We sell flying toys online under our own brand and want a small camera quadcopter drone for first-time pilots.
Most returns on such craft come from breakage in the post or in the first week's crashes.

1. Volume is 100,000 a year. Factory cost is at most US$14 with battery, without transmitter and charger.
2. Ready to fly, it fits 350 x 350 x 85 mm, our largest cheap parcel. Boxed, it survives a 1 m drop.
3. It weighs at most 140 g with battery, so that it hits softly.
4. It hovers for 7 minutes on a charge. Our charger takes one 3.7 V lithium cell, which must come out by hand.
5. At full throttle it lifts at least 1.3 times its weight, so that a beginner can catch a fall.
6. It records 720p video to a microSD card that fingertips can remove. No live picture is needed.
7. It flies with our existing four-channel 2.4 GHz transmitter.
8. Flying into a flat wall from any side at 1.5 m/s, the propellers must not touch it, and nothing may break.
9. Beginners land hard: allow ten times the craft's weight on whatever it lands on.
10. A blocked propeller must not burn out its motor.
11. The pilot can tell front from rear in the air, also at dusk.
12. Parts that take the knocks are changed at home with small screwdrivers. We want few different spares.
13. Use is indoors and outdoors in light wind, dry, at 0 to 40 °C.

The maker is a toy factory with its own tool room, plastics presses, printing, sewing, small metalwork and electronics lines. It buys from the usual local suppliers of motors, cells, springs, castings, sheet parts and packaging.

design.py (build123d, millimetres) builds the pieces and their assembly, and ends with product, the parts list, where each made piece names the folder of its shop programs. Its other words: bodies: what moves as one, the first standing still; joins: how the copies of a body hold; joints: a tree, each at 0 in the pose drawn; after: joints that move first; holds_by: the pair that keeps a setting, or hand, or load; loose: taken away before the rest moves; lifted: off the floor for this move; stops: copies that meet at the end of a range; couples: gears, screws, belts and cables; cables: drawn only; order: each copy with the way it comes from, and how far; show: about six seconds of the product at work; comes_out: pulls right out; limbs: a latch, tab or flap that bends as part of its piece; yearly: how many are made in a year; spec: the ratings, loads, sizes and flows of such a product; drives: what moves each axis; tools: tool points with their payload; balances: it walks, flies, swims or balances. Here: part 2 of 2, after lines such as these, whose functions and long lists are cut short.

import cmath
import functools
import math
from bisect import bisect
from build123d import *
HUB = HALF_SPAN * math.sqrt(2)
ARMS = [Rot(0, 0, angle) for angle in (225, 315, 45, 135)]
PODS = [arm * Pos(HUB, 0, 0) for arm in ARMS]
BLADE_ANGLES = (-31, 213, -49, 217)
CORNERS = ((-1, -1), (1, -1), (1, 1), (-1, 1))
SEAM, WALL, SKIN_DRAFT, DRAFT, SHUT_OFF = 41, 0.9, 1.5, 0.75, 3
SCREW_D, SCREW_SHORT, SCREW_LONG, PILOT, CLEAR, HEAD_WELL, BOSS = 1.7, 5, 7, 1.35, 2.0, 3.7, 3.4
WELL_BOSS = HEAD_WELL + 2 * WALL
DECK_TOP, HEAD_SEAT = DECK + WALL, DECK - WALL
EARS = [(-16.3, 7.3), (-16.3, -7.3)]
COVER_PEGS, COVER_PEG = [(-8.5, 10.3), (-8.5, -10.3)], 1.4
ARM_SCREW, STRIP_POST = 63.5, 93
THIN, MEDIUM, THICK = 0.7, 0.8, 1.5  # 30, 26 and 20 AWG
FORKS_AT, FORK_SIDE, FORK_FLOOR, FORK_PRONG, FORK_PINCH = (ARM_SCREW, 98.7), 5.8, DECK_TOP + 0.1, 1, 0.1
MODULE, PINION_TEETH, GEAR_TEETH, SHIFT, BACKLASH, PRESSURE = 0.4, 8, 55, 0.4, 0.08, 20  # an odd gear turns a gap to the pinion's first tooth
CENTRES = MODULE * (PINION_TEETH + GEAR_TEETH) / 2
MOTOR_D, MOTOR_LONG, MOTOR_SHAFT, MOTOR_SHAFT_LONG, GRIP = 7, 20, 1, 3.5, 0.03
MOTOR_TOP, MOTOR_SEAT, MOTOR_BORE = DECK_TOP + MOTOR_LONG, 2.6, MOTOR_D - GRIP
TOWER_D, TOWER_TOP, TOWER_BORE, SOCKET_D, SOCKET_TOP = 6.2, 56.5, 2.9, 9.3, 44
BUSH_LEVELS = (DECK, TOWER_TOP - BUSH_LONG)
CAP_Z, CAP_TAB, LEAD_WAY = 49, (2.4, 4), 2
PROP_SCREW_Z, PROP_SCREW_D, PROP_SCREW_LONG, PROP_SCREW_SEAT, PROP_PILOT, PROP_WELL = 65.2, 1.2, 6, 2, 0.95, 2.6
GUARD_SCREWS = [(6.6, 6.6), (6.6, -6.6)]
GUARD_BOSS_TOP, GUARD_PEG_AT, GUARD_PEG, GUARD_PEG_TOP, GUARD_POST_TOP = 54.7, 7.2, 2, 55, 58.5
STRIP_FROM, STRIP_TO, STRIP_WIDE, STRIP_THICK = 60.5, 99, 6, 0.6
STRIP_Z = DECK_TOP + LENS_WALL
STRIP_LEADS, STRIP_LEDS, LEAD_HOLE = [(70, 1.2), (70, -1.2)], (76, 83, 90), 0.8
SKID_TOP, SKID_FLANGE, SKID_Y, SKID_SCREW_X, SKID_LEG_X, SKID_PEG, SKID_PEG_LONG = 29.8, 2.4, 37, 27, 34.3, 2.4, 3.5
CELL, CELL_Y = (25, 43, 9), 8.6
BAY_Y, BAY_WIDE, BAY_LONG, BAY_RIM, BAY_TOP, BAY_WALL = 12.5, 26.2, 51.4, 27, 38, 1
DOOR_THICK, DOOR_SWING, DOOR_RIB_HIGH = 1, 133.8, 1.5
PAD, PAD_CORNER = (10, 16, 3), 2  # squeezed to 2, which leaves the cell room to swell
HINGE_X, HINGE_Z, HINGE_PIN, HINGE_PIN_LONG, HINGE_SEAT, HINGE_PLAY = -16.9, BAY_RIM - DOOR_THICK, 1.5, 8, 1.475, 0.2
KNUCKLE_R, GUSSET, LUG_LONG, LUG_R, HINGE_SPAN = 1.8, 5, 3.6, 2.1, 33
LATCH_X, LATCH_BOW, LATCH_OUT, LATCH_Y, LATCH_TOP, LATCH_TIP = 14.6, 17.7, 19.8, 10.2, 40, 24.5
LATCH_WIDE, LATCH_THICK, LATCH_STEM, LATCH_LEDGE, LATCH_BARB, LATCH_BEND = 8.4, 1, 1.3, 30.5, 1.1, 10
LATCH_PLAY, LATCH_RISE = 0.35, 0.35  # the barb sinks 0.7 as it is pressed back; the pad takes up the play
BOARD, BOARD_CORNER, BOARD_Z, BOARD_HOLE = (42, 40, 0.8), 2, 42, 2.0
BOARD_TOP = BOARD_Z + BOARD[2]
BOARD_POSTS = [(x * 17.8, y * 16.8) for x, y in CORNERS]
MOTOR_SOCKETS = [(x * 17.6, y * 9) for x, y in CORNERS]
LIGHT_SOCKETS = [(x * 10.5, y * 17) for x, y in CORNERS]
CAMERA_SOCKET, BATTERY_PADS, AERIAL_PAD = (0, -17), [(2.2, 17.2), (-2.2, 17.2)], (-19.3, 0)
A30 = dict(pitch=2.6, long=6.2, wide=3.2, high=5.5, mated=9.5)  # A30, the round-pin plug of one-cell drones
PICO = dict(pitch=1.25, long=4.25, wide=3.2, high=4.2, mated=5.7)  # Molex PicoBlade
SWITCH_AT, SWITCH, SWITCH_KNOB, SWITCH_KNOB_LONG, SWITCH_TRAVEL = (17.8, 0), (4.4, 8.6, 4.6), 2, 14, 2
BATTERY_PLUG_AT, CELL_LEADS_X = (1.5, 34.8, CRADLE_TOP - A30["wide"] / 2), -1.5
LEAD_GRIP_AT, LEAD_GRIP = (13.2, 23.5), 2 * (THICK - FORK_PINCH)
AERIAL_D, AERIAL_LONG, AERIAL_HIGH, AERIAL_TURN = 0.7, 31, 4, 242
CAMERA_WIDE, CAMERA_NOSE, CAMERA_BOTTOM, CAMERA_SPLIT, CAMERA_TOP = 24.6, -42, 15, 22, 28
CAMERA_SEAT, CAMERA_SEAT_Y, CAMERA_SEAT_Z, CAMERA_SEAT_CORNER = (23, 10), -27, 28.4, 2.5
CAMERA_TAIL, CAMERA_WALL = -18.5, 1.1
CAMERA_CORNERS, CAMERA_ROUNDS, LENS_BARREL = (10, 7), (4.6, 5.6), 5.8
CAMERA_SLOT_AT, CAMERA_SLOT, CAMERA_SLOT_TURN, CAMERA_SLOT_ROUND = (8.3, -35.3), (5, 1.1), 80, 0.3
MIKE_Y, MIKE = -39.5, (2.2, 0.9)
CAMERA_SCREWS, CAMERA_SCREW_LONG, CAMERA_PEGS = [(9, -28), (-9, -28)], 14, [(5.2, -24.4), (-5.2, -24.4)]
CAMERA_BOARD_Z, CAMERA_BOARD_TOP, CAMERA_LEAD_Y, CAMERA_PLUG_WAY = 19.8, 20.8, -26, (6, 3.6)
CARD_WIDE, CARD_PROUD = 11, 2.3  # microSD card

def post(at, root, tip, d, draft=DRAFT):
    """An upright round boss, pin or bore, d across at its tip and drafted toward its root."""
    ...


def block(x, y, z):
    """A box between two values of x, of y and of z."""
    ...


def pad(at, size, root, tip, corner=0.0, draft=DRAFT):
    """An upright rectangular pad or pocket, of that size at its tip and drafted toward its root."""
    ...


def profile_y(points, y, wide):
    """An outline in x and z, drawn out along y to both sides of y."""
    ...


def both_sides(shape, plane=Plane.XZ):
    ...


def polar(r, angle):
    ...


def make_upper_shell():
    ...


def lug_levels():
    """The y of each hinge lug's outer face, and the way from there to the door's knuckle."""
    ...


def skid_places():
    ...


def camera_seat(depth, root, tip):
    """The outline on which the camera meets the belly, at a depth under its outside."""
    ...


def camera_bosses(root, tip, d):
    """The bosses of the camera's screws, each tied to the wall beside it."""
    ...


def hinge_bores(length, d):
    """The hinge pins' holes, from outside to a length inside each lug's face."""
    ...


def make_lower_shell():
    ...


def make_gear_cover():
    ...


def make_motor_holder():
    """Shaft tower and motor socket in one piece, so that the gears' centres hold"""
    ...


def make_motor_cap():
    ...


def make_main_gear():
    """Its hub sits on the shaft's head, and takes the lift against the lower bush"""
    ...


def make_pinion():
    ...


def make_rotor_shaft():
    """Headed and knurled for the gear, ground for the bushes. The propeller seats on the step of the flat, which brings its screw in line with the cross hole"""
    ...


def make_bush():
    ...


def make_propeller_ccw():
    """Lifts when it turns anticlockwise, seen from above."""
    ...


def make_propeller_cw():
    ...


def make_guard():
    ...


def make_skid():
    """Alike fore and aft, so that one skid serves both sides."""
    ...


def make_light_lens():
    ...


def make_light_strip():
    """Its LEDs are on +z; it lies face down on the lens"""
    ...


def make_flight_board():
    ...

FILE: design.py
# ---------------------------------------------------------------- battery door
def latch_gap():
    """The inside of the latch's bow, from the door to the finger tip."""
    inner, top = LATCH_X + LATCH_STEM, LATCH_TOP - LATCH_STEM
    return [(inner + 0.05, BAY_RIM - DOOR_THICK), (inner + 0.2, top - 0.2), (inner + 0.4, top),
            (LATCH_BOW - LATCH_THICK + 0.1, top), (LATCH_OUT - LATCH_THICK - 0.1, LATCH_LEDGE), (LATCH_OUT - LATCH_THICK, LATCH_TIP)]


def latch_sides():
    """The drafted width of the latch."""
    return pad((LATCH_X, LATCH_Y), (14, LATCH_WIDE - 1.2), LATCH_TIP, LATCH_TOP, 0, SHUT_OFF)


def make_battery_door():
    """Its latch is a hairpin spring whose barb lies 0.9 mm over its ledge; ribs keep the door from bowing under the cell, which would draw the barb back."""
    under, barb, catch = BAY_RIM - DOOR_THICK, LATCH_OUT + LATCH_BARB, LATCH_LEDGE + LATCH_PLAY
    latch = [(LATCH_X - 1, under), *latch_gap(), (LATCH_OUT - 0.05, LATCH_TIP),
             (LATCH_OUT, catch), (barb, catch + LATCH_RISE), (barb - 0.05, catch + 0.8), (LATCH_OUT - 1, catch + 3.6),
             (LATCH_BOW, LATCH_TOP - 0.7), (LATCH_BOW - 0.7, LATCH_TOP), (LATCH_X + 0.9, LATCH_TOP), (LATCH_X + 0.2, LATCH_TOP - 0.7), (LATCH_X, BAY_RIM), (LATCH_X - 1, BAY_RIM)]
    strap = [(HINGE_X, HINGE_Z - KNUCKLE_R + 0.1), (HINGE_X + GUSSET, under), (HINGE_X + GUSSET, BAY_RIM), (HINGE_X, BAY_RIM)]
    knuckle = HINGE_PIN_LONG - LUG_LONG
    with BuildPart() as spring:
        add(profile_y(latch, LATCH_Y, LATCH_WIDE + 1))
        add(latch_sides(), mode=Mode.INTERSECT)
    with BuildPart() as door:
        with BuildSketch(Plane.XY.offset(under)):
            with Locations((0, BAY_Y)):
                RectangleRounded(BAY_WIDE + 2 * BAY_WALL, BAY_LONG + 2 * BAY_WALL, 1.5)
        extrude(amount=DOOR_THICK)
        add(spring.part)
        for y, way in lug_levels():
            start = y + way * (LUG_LONG + 0.2)
            add([Solid.make_cylinder(KNUCKLE_R, knuckle, Plane((HINGE_X, start, HINGE_Z), z_dir=(0, way, 0))),
                 profile_y(strap, start + way * knuckle / 2, knuckle)])
            # one rib runs across from the knuckle, another on under the latch's stem
            for rib_y, more in ((start + way * knuckle / 2, 0), (LATCH_Y + way * (LATCH_WIDE / 2 - 0.8), LATCH_STEM + 0.7)):
                add(pad((more / 2, rib_y), (BAY_WIDE + 1.4 + more, DOOR_THICK), under, under - DOOR_RIB_HIGH, 0, SKIN_DRAFT))
        add(hinge_bores(HINGE_PIN_LONG + 0.5, HINGE_PIN + HINGE_PLAY), mode=Mode.SUBTRACT)
    return door.part


def make_battery_pad():
    with BuildPart() as foam:
        with BuildSketch():
            RectangleRounded(*PAD[:2], PAD_CORNER)
        extrude(amount=PAD[2])
    return foam.part


# ---------------------------------------------------------------- camera
def camera_half(side, depth):
    """The housing above (1) or below (-1) its split, at a depth under its outside."""
    high = (CAMERA_TOP - CAMERA_SPLIT if side > 0 else CAMERA_SPLIT - CAMERA_BOTTOM) - depth
    with BuildPart() as half:
        with BuildSketch(Plane.XY.offset(CAMERA_SPLIT)):
            with Locations((0, (CAMERA_NOSE + CAMERA_TAIL) / 2)):
                Rectangle(CAMERA_WIDE - 2 * depth, CAMERA_TAIL - CAMERA_NOSE - 2 * depth)
            fillet(vertices().group_by(Axis.Y)[0], CAMERA_CORNERS[0] - depth)
            fillet(vertices().group_by(Axis.Y)[-1], CAMERA_CORNERS[1] - depth)
        extrude(amount=side * high, taper=SKIN_DRAFT)
        fillet(edges().group_by(Axis.Z)[-1 if side > 0 else 0], CAMERA_ROUNDS[side < 0] - depth)
    return half.part


def lens_opening():
    return Solid.make_cylinder(LENS_BARREL / 2 + 0.1, 3.5, Plane((0, CAMERA_NOSE - 0.5, CAMERA_SPLIT), z_dir=(0, 1, 0)))


@functools.cache
def camera_top_outside():
    """Its square shoulders seat on the belly, where two pegs set it and the housing's screws draw it tight."""
    slot = Pos(*CAMERA_SLOT_AT) * Rot(0, 0, CAMERA_SLOT_TURN) * pad((0, 0), CAMERA_SLOT, CAMERA_TOP + 1, CAMERA_SPLIT + 1.8, CAMERA_SLOT[1])
    with BuildPart() as outside:
        add(camera_half(1, 0))
        add([*both_sides(slot, Plane.YZ), pad((0, MIKE_Y), MIKE, CAMERA_TOP + 1, CAMERA_TOP - 2.4, MIKE[1])], mode=Mode.SUBTRACT)
        fillet(edges(Select.NEW).filter_by(lambda edge: (edge @ 0).Z > CAMERA_TOP - 2.2 and (edge @ 1).Z > CAMERA_TOP - 2.2), CAMERA_SLOT_ROUND)
        add([camera_seat(0, CAMERA_SPLIT, CAMERA_SEAT_Z), *(post(at, CAMERA_SEAT_Z, CAMERA_SEAT_Z + 1.5, COVER_PEG, SHUT_OFF) for at in CAMERA_PEGS),
             *(post(at, CAMERA_SPLIT, CAMERA_BOARD_TOP, BOSS + 0.5) for at in CAMERA_SCREWS)])
        add(pad((0, CAMERA_LEAD_Y), CAMERA_PLUG_WAY, CAMERA_TOP + 1, CAMERA_TOP - 2, 0.5), mode=Mode.SUBTRACT)
    return outside.part


@functools.cache
def camera_top_hollow():
    with BuildPart() as hollow:
        add(camera_half(1, CAMERA_WALL))
        add(camera_seat(CAMERA_WALL, CAMERA_SPLIT, CAMERA_SEAT_Z - CAMERA_WALL))
        add(camera_bosses(CAMERA_SEAT_Z, CAMERA_SPLIT, BOSS + 0.6), mode=Mode.SUBTRACT)
        add([lens_opening(), *(post(at, CAMERA_BOARD_Z, CAMERA_SEAT_Z, CLEAR - 0.1, 0.5) for at in CAMERA_SCREWS)])
    return hollow.part


def make_camera_top():
    with BuildPart() as top:
        add(camera_top_outside())
        add(camera_top_hollow(), mode=Mode.SUBTRACT)
    return top.part


def camera_wells():
    return [s for at in CAMERA_SCREWS for s in (post(at, CAMERA_BOTTOM - 1, CAMERA_BOARD_Z - WALL, HEAD_WELL), post(at, CAMERA_BOTTOM, CAMERA_BOARD_Z, CLEAR, 0))]


@functools.cache
def camera_bottom_hollow():
    with BuildPart() as hollow:
        add(camera_half(-1, CAMERA_WALL))
        add([post(at, CAMERA_BOTTOM, CAMERA_BOARD_Z, WELL_BOSS) for at in CAMERA_SCREWS], mode=Mode.SUBTRACT)
        add([lens_opening(), block((-CARD_WIDE / 2 - 0.3, CARD_WIDE / 2 + 0.3), (CAMERA_TAIL - 3, CAMERA_TAIL + 0.5), (CAMERA_BOARD_TOP - 0.1, CAMERA_SPLIT))])
    return hollow.part


def make_camera_bottom():
    with BuildPart() as bottom:
        add(camera_half(-1, 0))
        add([camera_bottom_hollow(), *camera_wells()], mode=Mode.SUBTRACT)
    return bottom.part


# ---------------------------------------------------------------- bought parts
def make_camera_module():
    """Board with sensor, lens, push-push card socket and card; the card stands out of the housing's tail for a fingertip."""
    with BuildPart() as module:
        with BuildSketch(Plane.XY.offset(CAMERA_BOARD_Z)):
            with Locations((0, -28)):
                RectangleRounded(21.8, 16, 5.5)
            with Locations(*CAMERA_SCREWS):
                Circle(CLEAR / 2, mode=Mode.SUBTRACT)
        extrude(amount=CAMERA_BOARD_TOP - CAMERA_BOARD_Z)
        add([block((-3.5, 3.5), (-38, -34.5), (CAMERA_SPLIT - 3.5, CAMERA_SPLIT + 3.5)), block((-6.9, 6.9), (-34.2, -20), (CAMERA_BOARD_TOP, CAMERA_BOARD_TOP + 1.6)),
             block((-CARD_WIDE / 2, CARD_WIDE / 2), (-21, CAMERA_TAIL + CARD_PROUD), (CAMERA_BOARD_TOP + 0.2, CAMERA_BOARD_TOP + 1))])
        with BuildSketch(Plane.XZ.offset(38)):
            with Locations((0, CAMERA_SPLIT)):
                Circle(LENS_BARREL / 2)
        extrude(amount=-CAMERA_NOSE - 38)
        with Locations(Plane((0, CAMERA_NOSE, CAMERA_SPLIT), z_dir=(0, 1, 0))):
            Cone(2, 0.9, 0.7, align=(Align.CENTER, Align.CENTER, Align.MIN), mode=Mode.SUBTRACT)
    return module.part


def make_motor_can():
    with BuildPart() as can:
        add(post((0, 0), DECK_TOP, MOTOR_TOP, MOTOR_D, 0))
        chamfer(edges().filter_by(GeomType.CIRCLE), 0.2)
        add([post((0, 0), DECK_TOP, MOTOR_TOP - 3, MOTOR_SHAFT + 0.06, 0), post((0, 0), DECK_TOP + 2, MOTOR_TOP - 4, MOTOR_D - 0.8, 0)], mode=Mode.SUBTRACT)
        # the leads leave by a notch in the end cap
        add(block((-MOTOR_D, -1), (-1, 1), (MOTOR_TOP - 1.5, MOTOR_TOP)), mode=Mode.SUBTRACT)
    return can.part


def make_motor_rotor():
    with BuildPart() as rotor:
        add([post((0, 0), DECK_TOP - MOTOR_SHAFT_LONG, MOTOR_TOP - 3.1, MOTOR_SHAFT, 0), post((0, 0), DECK_TOP + 2.1, MOTOR_TOP - 4.1, MOTOR_D - 1.1, 0)])
    return rotor.part


def make_screw(d, length):
    """Pan head screw for plastics."""
    head, high = round(1.9 * d, 1), 0.83 * d
    with BuildPart() as screw:
        with BuildSketch(Plane.XZ):
            Polygon((0, -length), (0.1 * d, -length), (d / 2, 0.8 * d - length), (d / 2, 0), (head / 2, 0), (head / 2, 0.58 * high), (0.35 * head, high), (0, high), align=None)
        revolve(axis=Axis.Z)
    return screw.part


def make_hinge_pin():
    """Its grooved half bites into the lug, and the door turns on its plain half."""
    with BuildPart() as pin:
        Cylinder(HINGE_PIN / 2, HINGE_PIN_LONG, align=(Align.CENTER, Align.CENTER, Align.MIN))
        chamfer(edges().filter_by(GeomType.CIRCLE), 0.15)
    return pin.part


def make_aerial():
    """A quarter wave of stiff wire."""
    with BuildPart() as aerial:
        with BuildLine(Plane.XZ):
            FilletPolyline((0, 0), (0, AERIAL_HIGH), (AERIAL_LONG - AERIAL_HIGH, AERIAL_HIGH), radius=2.5)
        with BuildSketch():
            Circle(AERIAL_D / 2)
        sweep()
    return aerial.part


def make_battery():
    with BuildPart() as cell:
        Box(*CELL, align=(Align.CENTER, Align.CENTER, Align.MAX))
        fillet(edges().filter_by(Axis.Y), 1.5)
    return cell.part


def plug_body(kind, pins, tight=0.0):
    """The part of a plug that enters its socket, with the rib that keys it."""
    long = kind["long"] + (pins - 2) * kind["pitch"] + tight
    with BuildPart() as body:
        add([block((0.5 - long / 2, long / 2 - 0.5), (0.5 - kind["wide"] / 2, kind["wide"] / 2 - 0.5), (1.2, kind["high"])),
             block((-0.5, 0.5), (0, kind["wide"] / 2), (2, kind["high"]))])
    return body.part


def make_socket(kind, pins=2):
    with BuildPart() as socket:
        Box(kind["long"] + (pins - 2) * kind["pitch"], kind["wide"], kind["high"], align=(Align.CENTER, Align.CENTER, Align.MIN))
        add(plug_body(kind, pins), mode=Mode.SUBTRACT)
    return socket.part


def make_plug(kind, pins=2):
    with BuildPart() as plug:
        add(plug_body(kind, pins, GRIP))
        with Locations((0, 0, kind["high"])):
            Box(kind["long"] + (pins - 2) * kind["pitch"], kind["wide"] - 0.6, kind["mated"] - kind["high"], align=(Align.CENTER, Align.CENTER, Align.MIN))
    return plug.part


def switch_room(travel, play):
    """The slider, drawn out by its travel."""
    knob = SWITCH_KNOB / 2 + play
    return [block((-1.5 - play, 1.5 + play), (-2.5 - travel / 2, 2.5 + travel / 2), (-SWITCH[2] + 0.5 - play, -1.2 + play)),
            block((-knob, knob), (-knob - travel / 2, knob + travel / 2), (-SWITCH[2] - SWITCH_KNOB_LONG, -2))]


def make_switch_body():
    with BuildPart() as body:
        Box(*SWITCH, align=(Align.CENTER, Align.CENTER, Align.MAX))
        add(switch_room(SWITCH_TRAVEL, 0.03), mode=Mode.SUBTRACT)
    return body.part


def make_switch_slider():
    with BuildPart() as slider:
        add(switch_room(0, 0))
    return slider.part


# ---------------------------------------------------------------- places
UP = Rot(180, 0, 0)  # a screw that is driven from below
MOTORS = [pod * Pos(-CENTRES, 0, 0) for pod in PODS]
ROTORS = [Pos(pod.position) * Rot(0, 0, angle) for pod, angle in zip(PODS, BLADE_ANGLES)]
STRIPS = [arm * Pos(0, 0, STRIP_Z + STRIP_THICK) * UP for arm in ARMS]
MOTOR_PLUGS = [Pos(x, y, BOARD_TOP) * Rot(0, 0, math.copysign(90, x)) for x, y in MOTOR_SOCKETS]
LIGHT_PLUGS = [Pos(x, y, BOARD_TOP) * Rot(0, 0, 180 * (y > 0)) for x, y in LIGHT_SOCKETS]
CAMERA_PLUG = Pos(*CAMERA_SOCKET, BOARD_TOP)
BATTERY_PLUG = Pos(*BATTERY_PLUG_AT) * Pos(A30["mated"] / 2, 0, 0) * Rot(0, -90, 0) * Rot(0, 0, -90)

if __name__ == "__main__":
    cover, holder, cap, guard, skid, lens, strip = make_gear_cover(), make_motor_holder(), make_motor_cap(), make_guard(), make_skid(), make_light_lens(), make_light_strip()
    gear, pinion, shaft, bush, can, rotor = make_main_gear(), make_pinion(), make_rotor_shaft(), make_bush(), make_motor_can(), make_motor_rotor()
    ccw, cw, pin = make_propeller_ccw(), make_propeller_cw(), make_hinge_pin()
    long_screw, short_screw, prop_screw = make_screw(SCREW_D, SCREW_LONG), make_screw(SCREW_D, SCREW_SHORT), make_screw(PROP_SCREW_D, PROP_SCREW_LONG)
    camera_screw = make_screw(SCREW_D, CAMERA_SCREW_LONG)
    power_socket, power_plug, pico_socket, pico_plug = make_socket(A30), make_plug(A30), make_socket(PICO), make_plug(PICO)
    assembly = Compound(children=[
        Location() * make_lower_shell(),  # Lower shell-1
        Location() * make_upper_shell(),  # Upper shell-1
        *[pod * cover for pod in PODS],  # Gear cover
        *[pod * holder for pod in PODS],  # Motor holder
        *[pod * cap for pod in PODS],  # Motor cap
        *[pod * Pos(0, 0, z) * bush for pod in PODS for z in BUSH_LEVELS],  # Bush
        *[motor * can for motor in MOTORS[::2]],  # Motor can CCW
        *[motor * can for motor in MOTORS[1::2]],  # Motor can CW
        *[motor * rotor for motor in MOTORS[::2]],  # Motor rotor CCW
        *[motor * rotor for motor in MOTORS[1::2]],  # Motor rotor CW
        *[motor * pinion for motor in MOTORS],  # Pinion
        *[pod * gear for pod in PODS],  # Main gear
        *[place * shaft for place in ROTORS],  # Rotor shaft
        ROTORS[0] * ccw,  # Orange propeller CCW-1
        ROTORS[1] * cw,  # Orange propeller CW-1
        ROTORS[2] * ccw,  # Black propeller CCW-1
        ROTORS[3] * cw,  # Black propeller CW-1
        *[place * Pos(PROP_SCREW_SEAT, 0, PROP_SCREW_Z) * Rot(0, 90, 0) * prop_screw for place in ROTORS],  # Propeller screw
        *[pod * guard for pod in PODS],  # Guard
        *[pod * Pos(*at, GUARD_BOSS_TOP) * long_screw for pod in PODS for at in GUARD_SCREWS],  # Guard screw
        *[pod * Pos(*at, HEAD_SEAT) * UP * long_screw for pod in PODS for at in EARS],  # Pod screw
        *[arm * Pos(ARM_SCREW, 0, HEAD_SEAT) * UP * long_screw for arm in ARMS],  # Arm screw
        *[arm * lens for arm in ARMS[:2]],  # Amber lens
        *[arm * lens for arm in ARMS[2:]],  # Green lens
        *[place * strip for place in STRIPS[:2]],  # Amber light strip
        *[place * strip for place in STRIPS[2:]],  # Green light strip
        *[Rot(0, 0, angle) * skid for angle in (0, 180)],  # Skid
        *[Pos(x * SKID_SCREW_X, y, SKID_TOP - SKID_FLANGE) * UP * long_screw for x, y in skid_places()],  # Skid screw
        Pos(0, 0, BOARD_Z) * make_flight_board(),  # Flight board-1
        *[Pos(*at, BOARD_TOP) * short_screw for at in BOARD_POSTS],  # Board screw
        *[place * power_socket for place in MOTOR_PLUGS],  # Motor socket
        *[place * power_plug for place in MOTOR_PLUGS],  # Motor plug
        *[place * pico_socket for place in LIGHT_PLUGS],  # Light socket
        *[place * pico_plug for place in LIGHT_PLUGS],  # Light plug
        CAMERA_PLUG * make_socket(PICO, 3),  # Camera socket-1
        CAMERA_PLUG * make_plug(PICO, 3),  # Camera plug-1
        Pos(*AERIAL_PAD, BOARD_TOP) * Rot(0, 0, AERIAL_TURN) * make_aerial(),  # Aerial-1
        Pos(*SWITCH_AT, BOARD_Z) * make_switch_body(),  # Power switch-1
        Pos(SWITCH_AT[0], SWITCH_AT[1] - SWITCH_TRAVEL / 2, BOARD_Z) * make_switch_slider(),  # Switch slider-1
        Pos(0, CELL_Y, BAY_TOP) * make_battery(),  # Battery-1
        BATTERY_PLUG * power_socket,  # Battery socket-1
        BATTERY_PLUG * power_plug,  # Battery plug-1
        Location() * make_battery_door(),  # Battery door-1
        Pos(0, CELL_Y, BAY_RIM) * make_battery_pad(),  # Battery pad-1
        *[Pos(HINGE_X, y, HINGE_Z) * Rot(-90 * way, 0, 0) * pin for y, way in lug_levels()],  # Hinge pin
        Location() * make_camera_top(),  # Camera top-1
        Location() * make_camera_bottom(),  # Camera bottom-1
        Location() * make_camera_module(),  # Camera module-1
        *[Pos(*at, CAMERA_BOARD_Z - WALL) * UP * camera_screw for at in CAMERA_SCREWS],  # Camera screw
    ])


# ---------------------------------------------------------------- wiring
RISE, FALL = (0, 0, 1), (0, 0, -1)


def lead(d, colour, *stations):
    """Each station is a point and a direction, and a body if that isn't the frame."""
    return {"d": d, "finish": f"{colour} plastic", "through": [[(*body, "frame")[0], list(point), list(way)] for point, way, *body in stations]}


def in_arm(corner, u, v, z):
    """A point or direction along an arm; v is toward the craft's side."""
    return corner[0] * (u + v) / math.sqrt(2), corner[1] * (u - v) / math.sqrt(2), z


def motor_lead(k, pin, colour):
    """Down the cap's channel, and taut through both forks on the arm's outer side."""
    corner, (x, y), motor, v = CORNERS[k], MOTOR_SOCKETS[k], HUB - CENTRES, MEDIUM / 2 * pin
    side, low = FORK_SIDE + v, FORK_FLOOR + 1.3
    arm = [((motor - 1.2, v, MOTOR_TOP - 0.6), (-1, 0, 0)), ((motor - 4.4, v, MOTOR_TOP - 2.2), (-0.1, 0, -1)), ((motor - 4.9, v, CAP_Z - 0.5), (0, 0, -1)),
           ((motor - 4.9 + v, 3.4 + v, 45.2), (0.1, 0.8, -1)), ((FORKS_AT[1] + 0.6, side, low + 0.2), (-1, 0, -0.3)), ((STRIP_POST, side, low), (-1, 0, 0)),
           ((FORKS_AT[0], side, low), (-1, 0, 0)), ((44, side + 1, 47), (-1, 0.05, 0.6)), ((26, 6 + 3 * v, 56.5), (-1, 0, 0))]
    return lead(MEDIUM, colour, *((in_arm(corner, *p), in_arm(corner, *w)) for p, w in arm), ((x, y - corner[1] * pin * A30["pitch"] / 2, BOARD_TOP + A30["mated"]), FALL))


def light_lead(k, pin, colour):
    """Up from the strip, and through the fork beside the arm's screw."""
    corner, (x, y), (u, v), apart = CORNERS[k], LIGHT_SOCKETS[k], STRIP_LEADS[pin < 0], MEDIUM / 2 * pin
    arm = [((u, v, STRIP_Z + STRIP_THICK), RISE), ((u - 1 - apart, v / 2 - 2.8, 43.7), (-0.5, -1, 0)), ((FORKS_AT[0], apart - FORK_SIDE, FORK_FLOOR + 1.1), (-1, 0, -0.3)),
           ((44, apart - FORK_SIDE, 46), (-1, 0, 0.6)), ((26, apart - 4.5, 53), (-1, 0, 0))]
    return lead(THIN, colour, *((in_arm(corner, *p), in_arm(corner, *w)) for p, w in arm), ((x + corner[0] * pin * PICO["pitch"] / 2, y, BOARD_TOP + PICO["mated"]), FALL))


def camera_lead(pin, colour):
    x, y, top = pin * PICO["pitch"], CAMERA_LEAD_Y, BOARD_TOP + PICO["mated"]
    return lead(THIN, colour, ((x, y, CAMERA_BOARD_TOP + 1.6), RISE), ((x, y, 34), RISE), ((x, y + 2, top), RISE),
                ((x, (y + 2 + CAMERA_SOCKET[1]) / 2, top + 3.4), (0, 1, 0)), ((x, CAMERA_SOCKET[1], top), FALL))


def battery_leads(pin, colour):
    """From the cell's end round to its plug; and from the socket up through the bay's roof and the fork to the board,
    with slack to draw the socket 20 mm out of the bay, where two hands join and part it."""
    (x, y), (grip_x, grip_y), (plug_x, plug_y, z), end = BATTERY_PADS[pin > 0], LEAD_GRIP_AT, BATTERY_PLUG_AT, A30["mated"] / 2
    row, lane, level, turn = plug_y + pin * A30["pitch"] / 2, grip_y - pin * LEAD_GRIP / 4, BAY_TOP + WALL + 1.2, 3.1 * THICK
    left, right, out = plug_x - end, plug_x + end, CELL_LEADS_X + pin * A30["pitch"] / 2
    return [lead(THICK, colour, ((out, CELL_Y + CELL[1] / 2, BAY_TOP - 1.5), (-0.3, 1, 0.3), "battery"), ((left - 3.5, row, z + 2 * turn), (-1, 0, 0), "battery"),
                 ((left - 3.5 - turn, row, z + turn), FALL, "battery"), ((left - 3.5, row, z), (1, 0, 0), "battery"), ((left, row, z), (1, 0, 0), "battery")),
            lead(THICK, colour, ((right, row, z), (1, 0, 0), "battery"), ((right + turn, row, z + turn), RISE, "battery"), ((right + turn, row, SEAM), RISE),
                 ((right + 2 * turn, row, SEAM + turn), (1, 0, 0)), ((27 + pin, (row + lane) / 2, 43), (0, -1, -0.3)), ((20, lane, level), (-1, 0, 0)),
                 ((grip_x, lane, level), (-1, 0, 0)), ((x + turn, lane, level), (-1, 0, 0)), ((x, lane + 2.5, level + turn + 1), RISE),
                 ((x, (lane + 2.5 + y) / 2, level + 2 * turn + 1), (0, -1, 0)), ((x, y, BOARD_TOP + 2), FALL), ((x, y, BOARD_TOP), FALL))]


def copies(name, *numbers):
    return [f"{name}-{n}" for n in numbers]


def motor_copy(part, n):
    """The can or the rotor of the motor at a corner."""
    return f"Motor {part} {'CCW' if HANDS[n - 1] > 0 else 'CW'}-{(n + 1) // 2}"


def drive_steps(n):
    """One drive is built aside: bushes, motor with pinion, cap."""
    return [{"group": f"motor {n}", "steps": [{"put": [motor_copy("can", n), motor_copy("rotor", n)]}, {"put": [f"Pinion-{n}"], "from": FALL, "travel": 6}]},
            {"group": f"drive {n}", "steps": [{"put": [f"Motor holder-{n}"]}, {"put": [f"Bush-{2 * n - 1}"], "from": FALL, "travel": 5}, {"put": [f"Bush-{2 * n}"], "from": RISE, "travel": 5},
                                              {"put": [f"@motor {n}"], "from": RISE, "travel": 25}, {"put": [f"Motor cap-{n}"], "from": RISE, "travel": 15}]},
            {"put": [f"@drive {n}"], "from": RISE, "travel": 15}]


def shaft_steps(n):
    """The gear is pressed down the shaft onto its head; the shaft goes into its bushes, and the cover at once shuts it in."""
    return [{"group": f"shaft {n}", "steps": [{"put": [f"Rotor shaft-{n}"]}, {"put": [f"Main gear-{n}"], "from": RISE, "travel": 35}]},
            {"put": [f"@shaft {n}"], "from": FALL, "travel": 50},
            {"put": [f"Gear cover-{n}"], "from": FALL, "travel": 10},
            {"put": copies("Pod screw", 2 * n - 1, 2 * n), "from": FALL, "travel": 15}]


FOUR, EIGHT = range(1, 5), range(1, 9)
SIDES = ("front right", "front left", "rear left", "rear right")
HANDS = (1, -1, 1, -1)  # anticlockwise, clockwise
PROPELLERS = ("Orange propeller CCW-1", "Orange propeller CW-1", "Black propeller CCW-1", "Black propeller CW-1")
LENSES, LIGHT_STRIPS = ([*copies(f"Amber {kind}", 1, 2), *copies(f"Green {kind}", 1, 2)] for kind in ("lens", "light strip"))
WHITE, ORANGE, BLACK = "#eef0f3 plastic", "#f26218 plastic", "#161616 plastic"
# A motor's hand is seen on its shaft end, which points down, so that it is its propeller's hand as well
MOTOR = {hand: f"coreless brushed DC motor 7 x 20 mm, {words}, 3.7 V 6 W, 69000 rpm, 0.38 ohm, with varistor ring and knurled shaft end"
         for hand, words in (("CCW", "anticlockwise, white and black leads"), ("CW", "clockwise, red and blue leads"))}
SLIDE_SWITCH = f"slide switch SS12D07, 0.3 A, {SWITCH_KNOB_LONG} mm knob"
POWER_PINS = "2 round pins, keyed, 15 A, 30 A in a burst"

product = {
    "name": "Toy camera quadcopter drone",
    "yearly": 100000,
    "pieces": {
        "Lower shell": {"folder": "lower_shell", "material": "ABS", "finish": WHITE},
        "Upper shell": {"folder": "upper_shell", "material": "ABS", "finish": WHITE},
        "Gear cover": {"folder": "gear_cover", "material": "ABS", "finish": WHITE},
        "Motor holder": {"folder": "motor_holder", "material": "ABS", "finish": WHITE},
        "Motor cap": {"folder": "motor_cap", "material": "ABS", "finish": WHITE},
        "Bush": {"folder": "bush", "material": "brass C360", "finish": "brass"},
        "Pinion": {"folder": "pinion", "material": "acetal (POM)", "finish": "white plastic"},
        "Main gear": {"folder": "main_gear", "material": "acetal (POM)", "finish": "white plastic"},
        "Rotor shaft": {"folder": "rotor_shaft", "material": "stainless steel 304", "finish": "stainless steel"},
        "Orange propeller CCW": {"folder": "propeller_ccw", "material": "PP", "finish": ORANGE},
        "Orange propeller CW": {"folder": "propeller_cw", "material": "PP", "finish": ORANGE},
        "Black propeller CCW": {"folder": "propeller_ccw", "material": "PP", "finish": BLACK},
        "Black propeller CW": {"folder": "propeller_cw", "material": "PP", "finish": BLACK},
        "Guard": {"folder": "guard", "material": "PP", "finish": WHITE},
        "Skid": {"folder": "skid", "material": "PP", "finish": WHITE},
        "Amber lens": {"folder": "light_lens", "material": "PS", "finish": "#f9a23a translucent plastic"},
        "Green lens": {"folder": "light_lens", "material": "PS", "finish": "#86dc48 translucent plastic"},
        "Amber light strip": {"folder": "amber_light_strip", "material": "FR4", "finish": "white plastic"},
        "Green light strip": {"folder": "green_light_strip", "material": "FR4", "finish": "white plastic"},
        "Flight board": {"folder": "flight_board", "material": "FR4", "finish": "green plastic"},
        "Battery door": {"folder": "battery_door", "material": "ABS", "finish": WHITE},
        "Battery pad": {"folder": "battery_pad", "material": "foam", "finish": "black rubber"},
        "Camera top": {"folder": "camera_top", "material": "ABS", "finish": WHITE},
        "Camera bottom": {"folder": "camera_bottom", "material": "ABS", "finish": WHITE},
        **{f"Motor can {hand}": {"bought": name, "material": "steel", "finish": "nickel", "grams": 2.7} for hand, name in MOTOR.items()},
        **{f"Motor rotor {hand}": {"bought": name, "material": "copper", "finish": "copper", "grams": 0.6} for hand, name in MOTOR.items()},
        "Camera module": {"bought": "camera module 720p with lens and microSD recorder, push-push card socket, 3.7 V 0.4 W", "material": "plastic", "finish": "black plastic", "grams": 2.5},
        "Battery": {"bought": "lithium polymer battery 3.7 V 0.5 Ah 35C, 43 x 25 x 9, with protection circuit", "finish": "#b9bcc2 plastic", "grams": 14},
        "Power switch": {"bought": SLIDE_SWITCH, "material": "steel", "finish": "nickel", "grams": 0.3},
        "Switch slider": {"bought": SLIDE_SWITCH, "material": "plastic", "finish": "black plastic", "grams": 0.1},
        "Motor socket": {"bought": f"A30 header, {POWER_PINS}", "material": "PA6", "finish": "white plastic", "grams": 0.17},
        "Motor plug": {"bought": f"A30 plug, {POWER_PINS}", "material": "PA6", "finish": "white plastic", "grams": 0.13},
        "Light socket": {"bought": "Molex PicoBlade header 53047-0210", "material": "PA6", "finish": "white plastic", "grams": 0.05},
        "Light plug": {"bought": "Molex PicoBlade plug 51021-0200", "material": "PA6", "finish": "white plastic", "grams": 0.03},
        "Camera socket": {"bought": "Molex PicoBlade header 53047-0310", "material": "PA6", "finish": "white plastic", "grams": 0.07},
        "Camera plug": {"bought": "Molex PicoBlade plug 51021-0300", "material": "PA6", "finish": "white plastic", "grams": 0.04},
        "Battery socket": {"bought": f"A30 lead socket, {POWER_PINS}", "material": "PA6", "finish": "white plastic", "grams": 0.17},
        "Battery plug": {"bought": f"A30 plug, {POWER_PINS}", "material": "PA6", "finish": "white plastic", "grams": 0.13},
        "Aerial": {"bought": "2.4 GHz wire antenna, 31 mm", "material": "copper", "finish": "grey plastic", "grams": 0.05},
        "Hinge pin": {"bought": f"grooved pin ISO 8745, {HINGE_PIN} x {HINGE_PIN_LONG}", "material": "steel", "finish": "zinc steel", "grams": 0.11},
        "Propeller screw": {"bought": f"TAPPING {PROP_SCREW_D}x{PROP_SCREW_LONG}"},
        **{f"{name} screw": {"bought": f"TAPPING {SCREW_D}x{SCREW_LONG}"} for name in ("Guard", "Pod", "Arm", "Skid")},
        "Camera screw": {"bought": f"TAPPING {SCREW_D}x{CAMERA_SCREW_LONG}"},
        "Board screw": {"bought": f"TAPPING {SCREW_D}x{SCREW_SHORT}"},
    },
    "bodies": {
        "frame": ["Lower shell-1"],
        **{f"{side} rotor": [PROPELLERS[n - 1], f"Propeller screw-{n}", f"Rotor shaft-{n}", f"Main gear-{n}"] for n, side in zip(FOUR, SIDES)},
        **{f"{side} motor": [motor_copy("rotor", n), f"Pinion-{n}"] for n, side in zip(FOUR, SIDES)},
        "door": ["Battery door-1", "Battery pad-1"],
        "slider": ["Switch slider-1"],
        "battery": ["Battery-1", "Battery plug-1", "Battery socket-1"],
    },
    "joins": [
        *([f"Bush-{n}", f"Motor holder-{(n + 1) // 2}", "press"] for n in EIGHT),
        *([f"{piece}-{n}", motor_copy(part, n), "press"] for n in FOUR for piece, part in (("Motor holder", "can"), ("Motor cap", "can"), ("Pinion", "rotor"))),
        *([f"Main gear-{n}", f"Rotor shaft-{n}", "press"] for n in FOUR),
        *([f"Motor holder-{n}", "Upper shell-1", "press"] for n in FOUR),
        *([copy, "Flight board-1", "solder"] for copy in (*copies("Motor socket", *FOUR), *copies("Light socket", *FOUR), "Camera socket-1", "Power switch-1", "Aerial-1")),
        # The plugs hold by their contacts' friction and a pip, and are drawn by hand
        *([f"{kind} plug-{n}", f"{kind} socket-{n}", "press"] for kind, numbers in (("Motor", FOUR), ("Light", FOUR), ("Camera", [1]), ("Battery", [1])) for n in numbers),
        *([pin, "Lower shell-1", "press"] for pin in copies("Hinge pin", 1, 2)),
        ["Battery pad-1", "Battery door-1", "glue"],
    ],
    "joints": [
        *({"name": f"{side} rotor", "type": "hinge", "on": "frame", "moves": f"{side} rotor", "at": [pod.position.X, pod.position.Y, TOWER_TOP], "axis": [0, 0, hand]}
          for side, pod, hand in zip(SIDES, PODS, HANDS)),
        *({"name": f"{side} motor", "type": "hinge", "on": "frame", "moves": f"{side} motor", "at": [motor.position.X, motor.position.Y, DECK_TOP], "axis": [0, 0, hand]}
          for side, motor, hand in zip(SIDES, MOTORS, HANDS)),
        # The latch's barb, on a ledge of the shell, keeps the door shut.
        {"name": "door", "type": "hinge", "on": "frame", "moves": "door", "at": [HINGE_X, BAY_Y, HINGE_Z], "axis": [0, 1, 0], "range": [0, DOOR_SWING],
         "after": {"latch": LATCH_BEND}, "lifted": True, "holds_by": ["Battery door-1", "Lower shell-1"]},
        # The door's pad holds the cell against the straps. With the door open, cell and plug are tipped into the hand together, and parted there.
        {"name": "battery", "type": "slide", "on": "frame", "moves": "battery", "at": [0, CELL_Y, BAY_TOP], "axis": [0, 0, -1], "range": [0, BAY_TOP - BAY_RIM + 2],
         "after": {"latch": LATCH_BEND, "door": DOOR_SWING}, "comes_out": True, "loose": True},
        {"name": "switch", "type": "slide", "on": "frame", "moves": "slider", "at": [*SWITCH_AT, BOARD_Z - 3], "axis": [0, 1, 0], "range": [0, SWITCH_TRAVEL],
         "holds_by": ["Switch slider-1", "Power switch-1"]},
    ],
    # The hairpin's stem gives a little too
    "limbs": [{"name": "latch", "of": "Battery door-1", "at": [LATCH_BOW - LATCH_THICK / 2, LATCH_Y, LATCH_TOP - LATCH_STEM], "axis": [0, 1, 0], "range": [0, LATCH_BEND],
               "box": [[LATCH_BOW - 1.3, LATCH_Y - LATCH_WIDE, LATCH_TIP - 1], [LATCH_OUT + 2, LATCH_Y + LATCH_WIDE, LATCH_TOP - LATCH_STEM]]}],
    "stops": [*({"joint": "door", "at": at, "between": ["Battery door-1", stop]} for at, stop in ((0, "Lower shell-1"), (DOOR_SWING, "Skid-2"))),
              {"joint": "battery", "at": 0, "between": ["Battery-1", "Lower shell-1"]},
              *({"joint": "switch", "at": at, "between": ["Switch slider-1", "Power switch-1"]} for at in (0, SWITCH_TRAVEL))],
    # Teeth and bushes get a drop of grease.
    "couples": [{"follows": f"{side} motor", "drive": f"{side} rotor", "ratio": -GEAR_TEETH / PINION_TEETH, "between": [f"Pinion-{n}", f"Main gear-{n}"]} for n, side in zip(FOUR, SIDES)],

    # The motor gives 0.7 mN m for good and 2 in a burst at 4 A; through 6.9 : 1 at 90 %. A rotor hovers at 5400 rpm with 3.1 mN m,
    # and runs up to 7000 rpm on a full cell, where the four lift 1.8 N, one and a half times the weight.
    "drives": [{"joint": f"{side} rotor", "by": [motor_copy("can", n), motor_copy("rotor", n)], "rated": 0.0043, "peak": 0.012, "speed": 42000, "brake": False} for n, side in zip(FOUR, SIDES)],
    "tools": [{"on": "Camera module-1", "at": [0, CAMERA_NOSE, CAMERA_SPLIT], "payload_kg": 0}],
    "balances": True,
    # Rails: the cell, 3.7 V and good for 17.5 A, gives 3.7 A in a hover, 7.6 A at full throttle and 16 A in a burst of all four motors,
    # by the battery plug (15 A, 30 A in a burst) and two 20 AWG leads to the board. The slide switch
    # works the main MOSFET Q7 (35 A), which cuts everything; it is the only stop on the craft. VBAT behind it feeds motors, lights and camera.
    # The regulator U4 takes the cell itself, is switched by VBAT, and gives 2.8 V, 40 mA for the controller U1,
    # the six-axis sensor U2 and the 2.4 GHz receiver U3, all on the board.
    # Motors: 1.1 A each in a hover, 1.8 A at full throttle and 4 A in a burst, by Q1 to Q4 (5.7 A), plugs J1 to J4 (15 A) and two 26 AWG leads along each arm.
    # The controller reads each motor's current on its own shunt, R21 to R24, holds it to 4 A, and stops all four
    # when one draws over 3 A times the throttle for half a second: a blocked rotor. No brakes or encoders.
    # Lights: 20 to 30 mA a strip, by Q5 (front) and Q6 (rear), plugs J5 to J8 and two leads each. Camera: 0.1 A and a trigger, by plug J9.
    "cables": [
        *(motor_lead(k, pole * x * y, colour) for k, (x, y) in enumerate(CORNERS) for pole, colour in zip((1, -1), ("red", "blue") if HANDS[k] < 0 else ("white", "black"))),
        *(light_lead(k, pole * x * y, colour) for k, (x, y) in enumerate(CORNERS) for pole, colour in ((1, "red"), (-1, "black"))),
        *(camera_lead(pin, colour) for pin, colour in ((-1, "red"), (0, "black"), (1, "yellow"))),
        *battery_leads(-1, "red"), *battery_leads(1, "black"),
    ],
    "order": [
        # Belly up: the camera is stacked on its seat, its plug is fed through, and the screws clamp it
        {"put": ["Lower shell-1"]},
        *({"put": [f"Camera {part}-1"], "from": FALL, "travel": 12} for part in ("top", "module", "bottom")),
        {"put": copies("Camera screw", 1, 2), "from": FALL, "travel": 20},
        # Upright: all that follows lies in its seat by its weight, until the upper shell shuts it in
        {"put": LENSES, "from": RISE, "travel": 15},
        {"put": LIGHT_STRIPS, "from": RISE, "travel": 10},
        *(step for n in FOUR for step in drive_steps(n)),
        {"group": "board", "steps": [{"put": ["Flight board-1"]},
                                     {"put": [*copies("Motor socket", *FOUR), *copies("Light socket", *FOUR), "Camera socket-1", "Aerial-1"], "from": RISE, "travel": 8},
                                     {"put": ["Power switch-1", "Switch slider-1"], "from": FALL, "travel": 8}]},
        {"put": ["@board"], "from": RISE, "travel": 25},
        {"put": copies("Board screw", *FOUR), "from": RISE, "travel": 15},
        # The leads are pressed into their forks, and the board's battery leads are hung out through the bay
        {"put": [*copies("Motor plug", *FOUR), *copies("Light plug", *FOUR), "Camera plug-1"], "from": RISE, "travel": 10},
        {"put": ["Upper shell-1"], "from": RISE, "travel": 40},
        # Belly up again, the two shells gripped together
        {"put": copies("Arm screw", *FOUR), "from": FALL, "travel": 15},
        *(step for n in FOUR for step in shaft_steps(n)),
        # The cell's plug is joined to the socket outside the bay, and laid in with the cell
        {"group": "battery", "steps": [{"put": ["Battery socket-1"]}, {"put": ["Battery plug-1"], "from": [-1, 0, 0], "travel": 10}, {"put": ["Battery-1"], "from": [0, -1, 0], "travel": 10}]},
        {"put": ["@battery"], "from": FALL, "travel": 25},
        {"group": "door", "steps": [{"put": ["Battery door-1"]}, {"put": ["Battery pad-1"], "from": RISE, "travel": 15}]},
        {"put": ["@door"], "from": FALL, "travel": 20},
        *({"put": [f"Hinge pin-{n}"], "from": [0, way, 0], "travel": 12} for n, way in ((1, -1), (2, 1))),
        {"put": copies("Skid", 1, 2), "from": FALL, "travel": 15},
        {"put": copies("Skid screw", *FOUR), "from": FALL, "travel": 12},
        # Upright on its skids, each shaft resting on its gear cover
        {"put": copies("Guard", *FOUR), "from": RISE, "travel": 25},
        {"put": copies("Guard screw", *EIGHT), "from": RISE, "travel": 15},
        {"put": PROPELLERS, "from": RISE, "travel": 20},
        *({"put": [f"Propeller screw-{n}"], "from": [*polar(1, angle), 0], "travel": 10} for n, angle in zip(FOUR, BLADE_ANGLES)),
    ],
    "show": [
        {"light": True, "seconds": 0.5},
        *({"move": {f"{side} rotor": 360 * n for side, n in zip(SIDES, turns)}, "seconds": seconds, "steady": True}
          for turns, seconds in (((1, 1, 1, 1), 1), ((5, 5, 5, 5), 1.5), ((10, 8, 10, 8), 1.5), ((13, 11, 15, 13), 1.5))),
    ],
    "spec": {"size": [325, 325, 75], "grams": 110, "volts": 3.7, "watts": 15, "run_hours": 0.12},
}
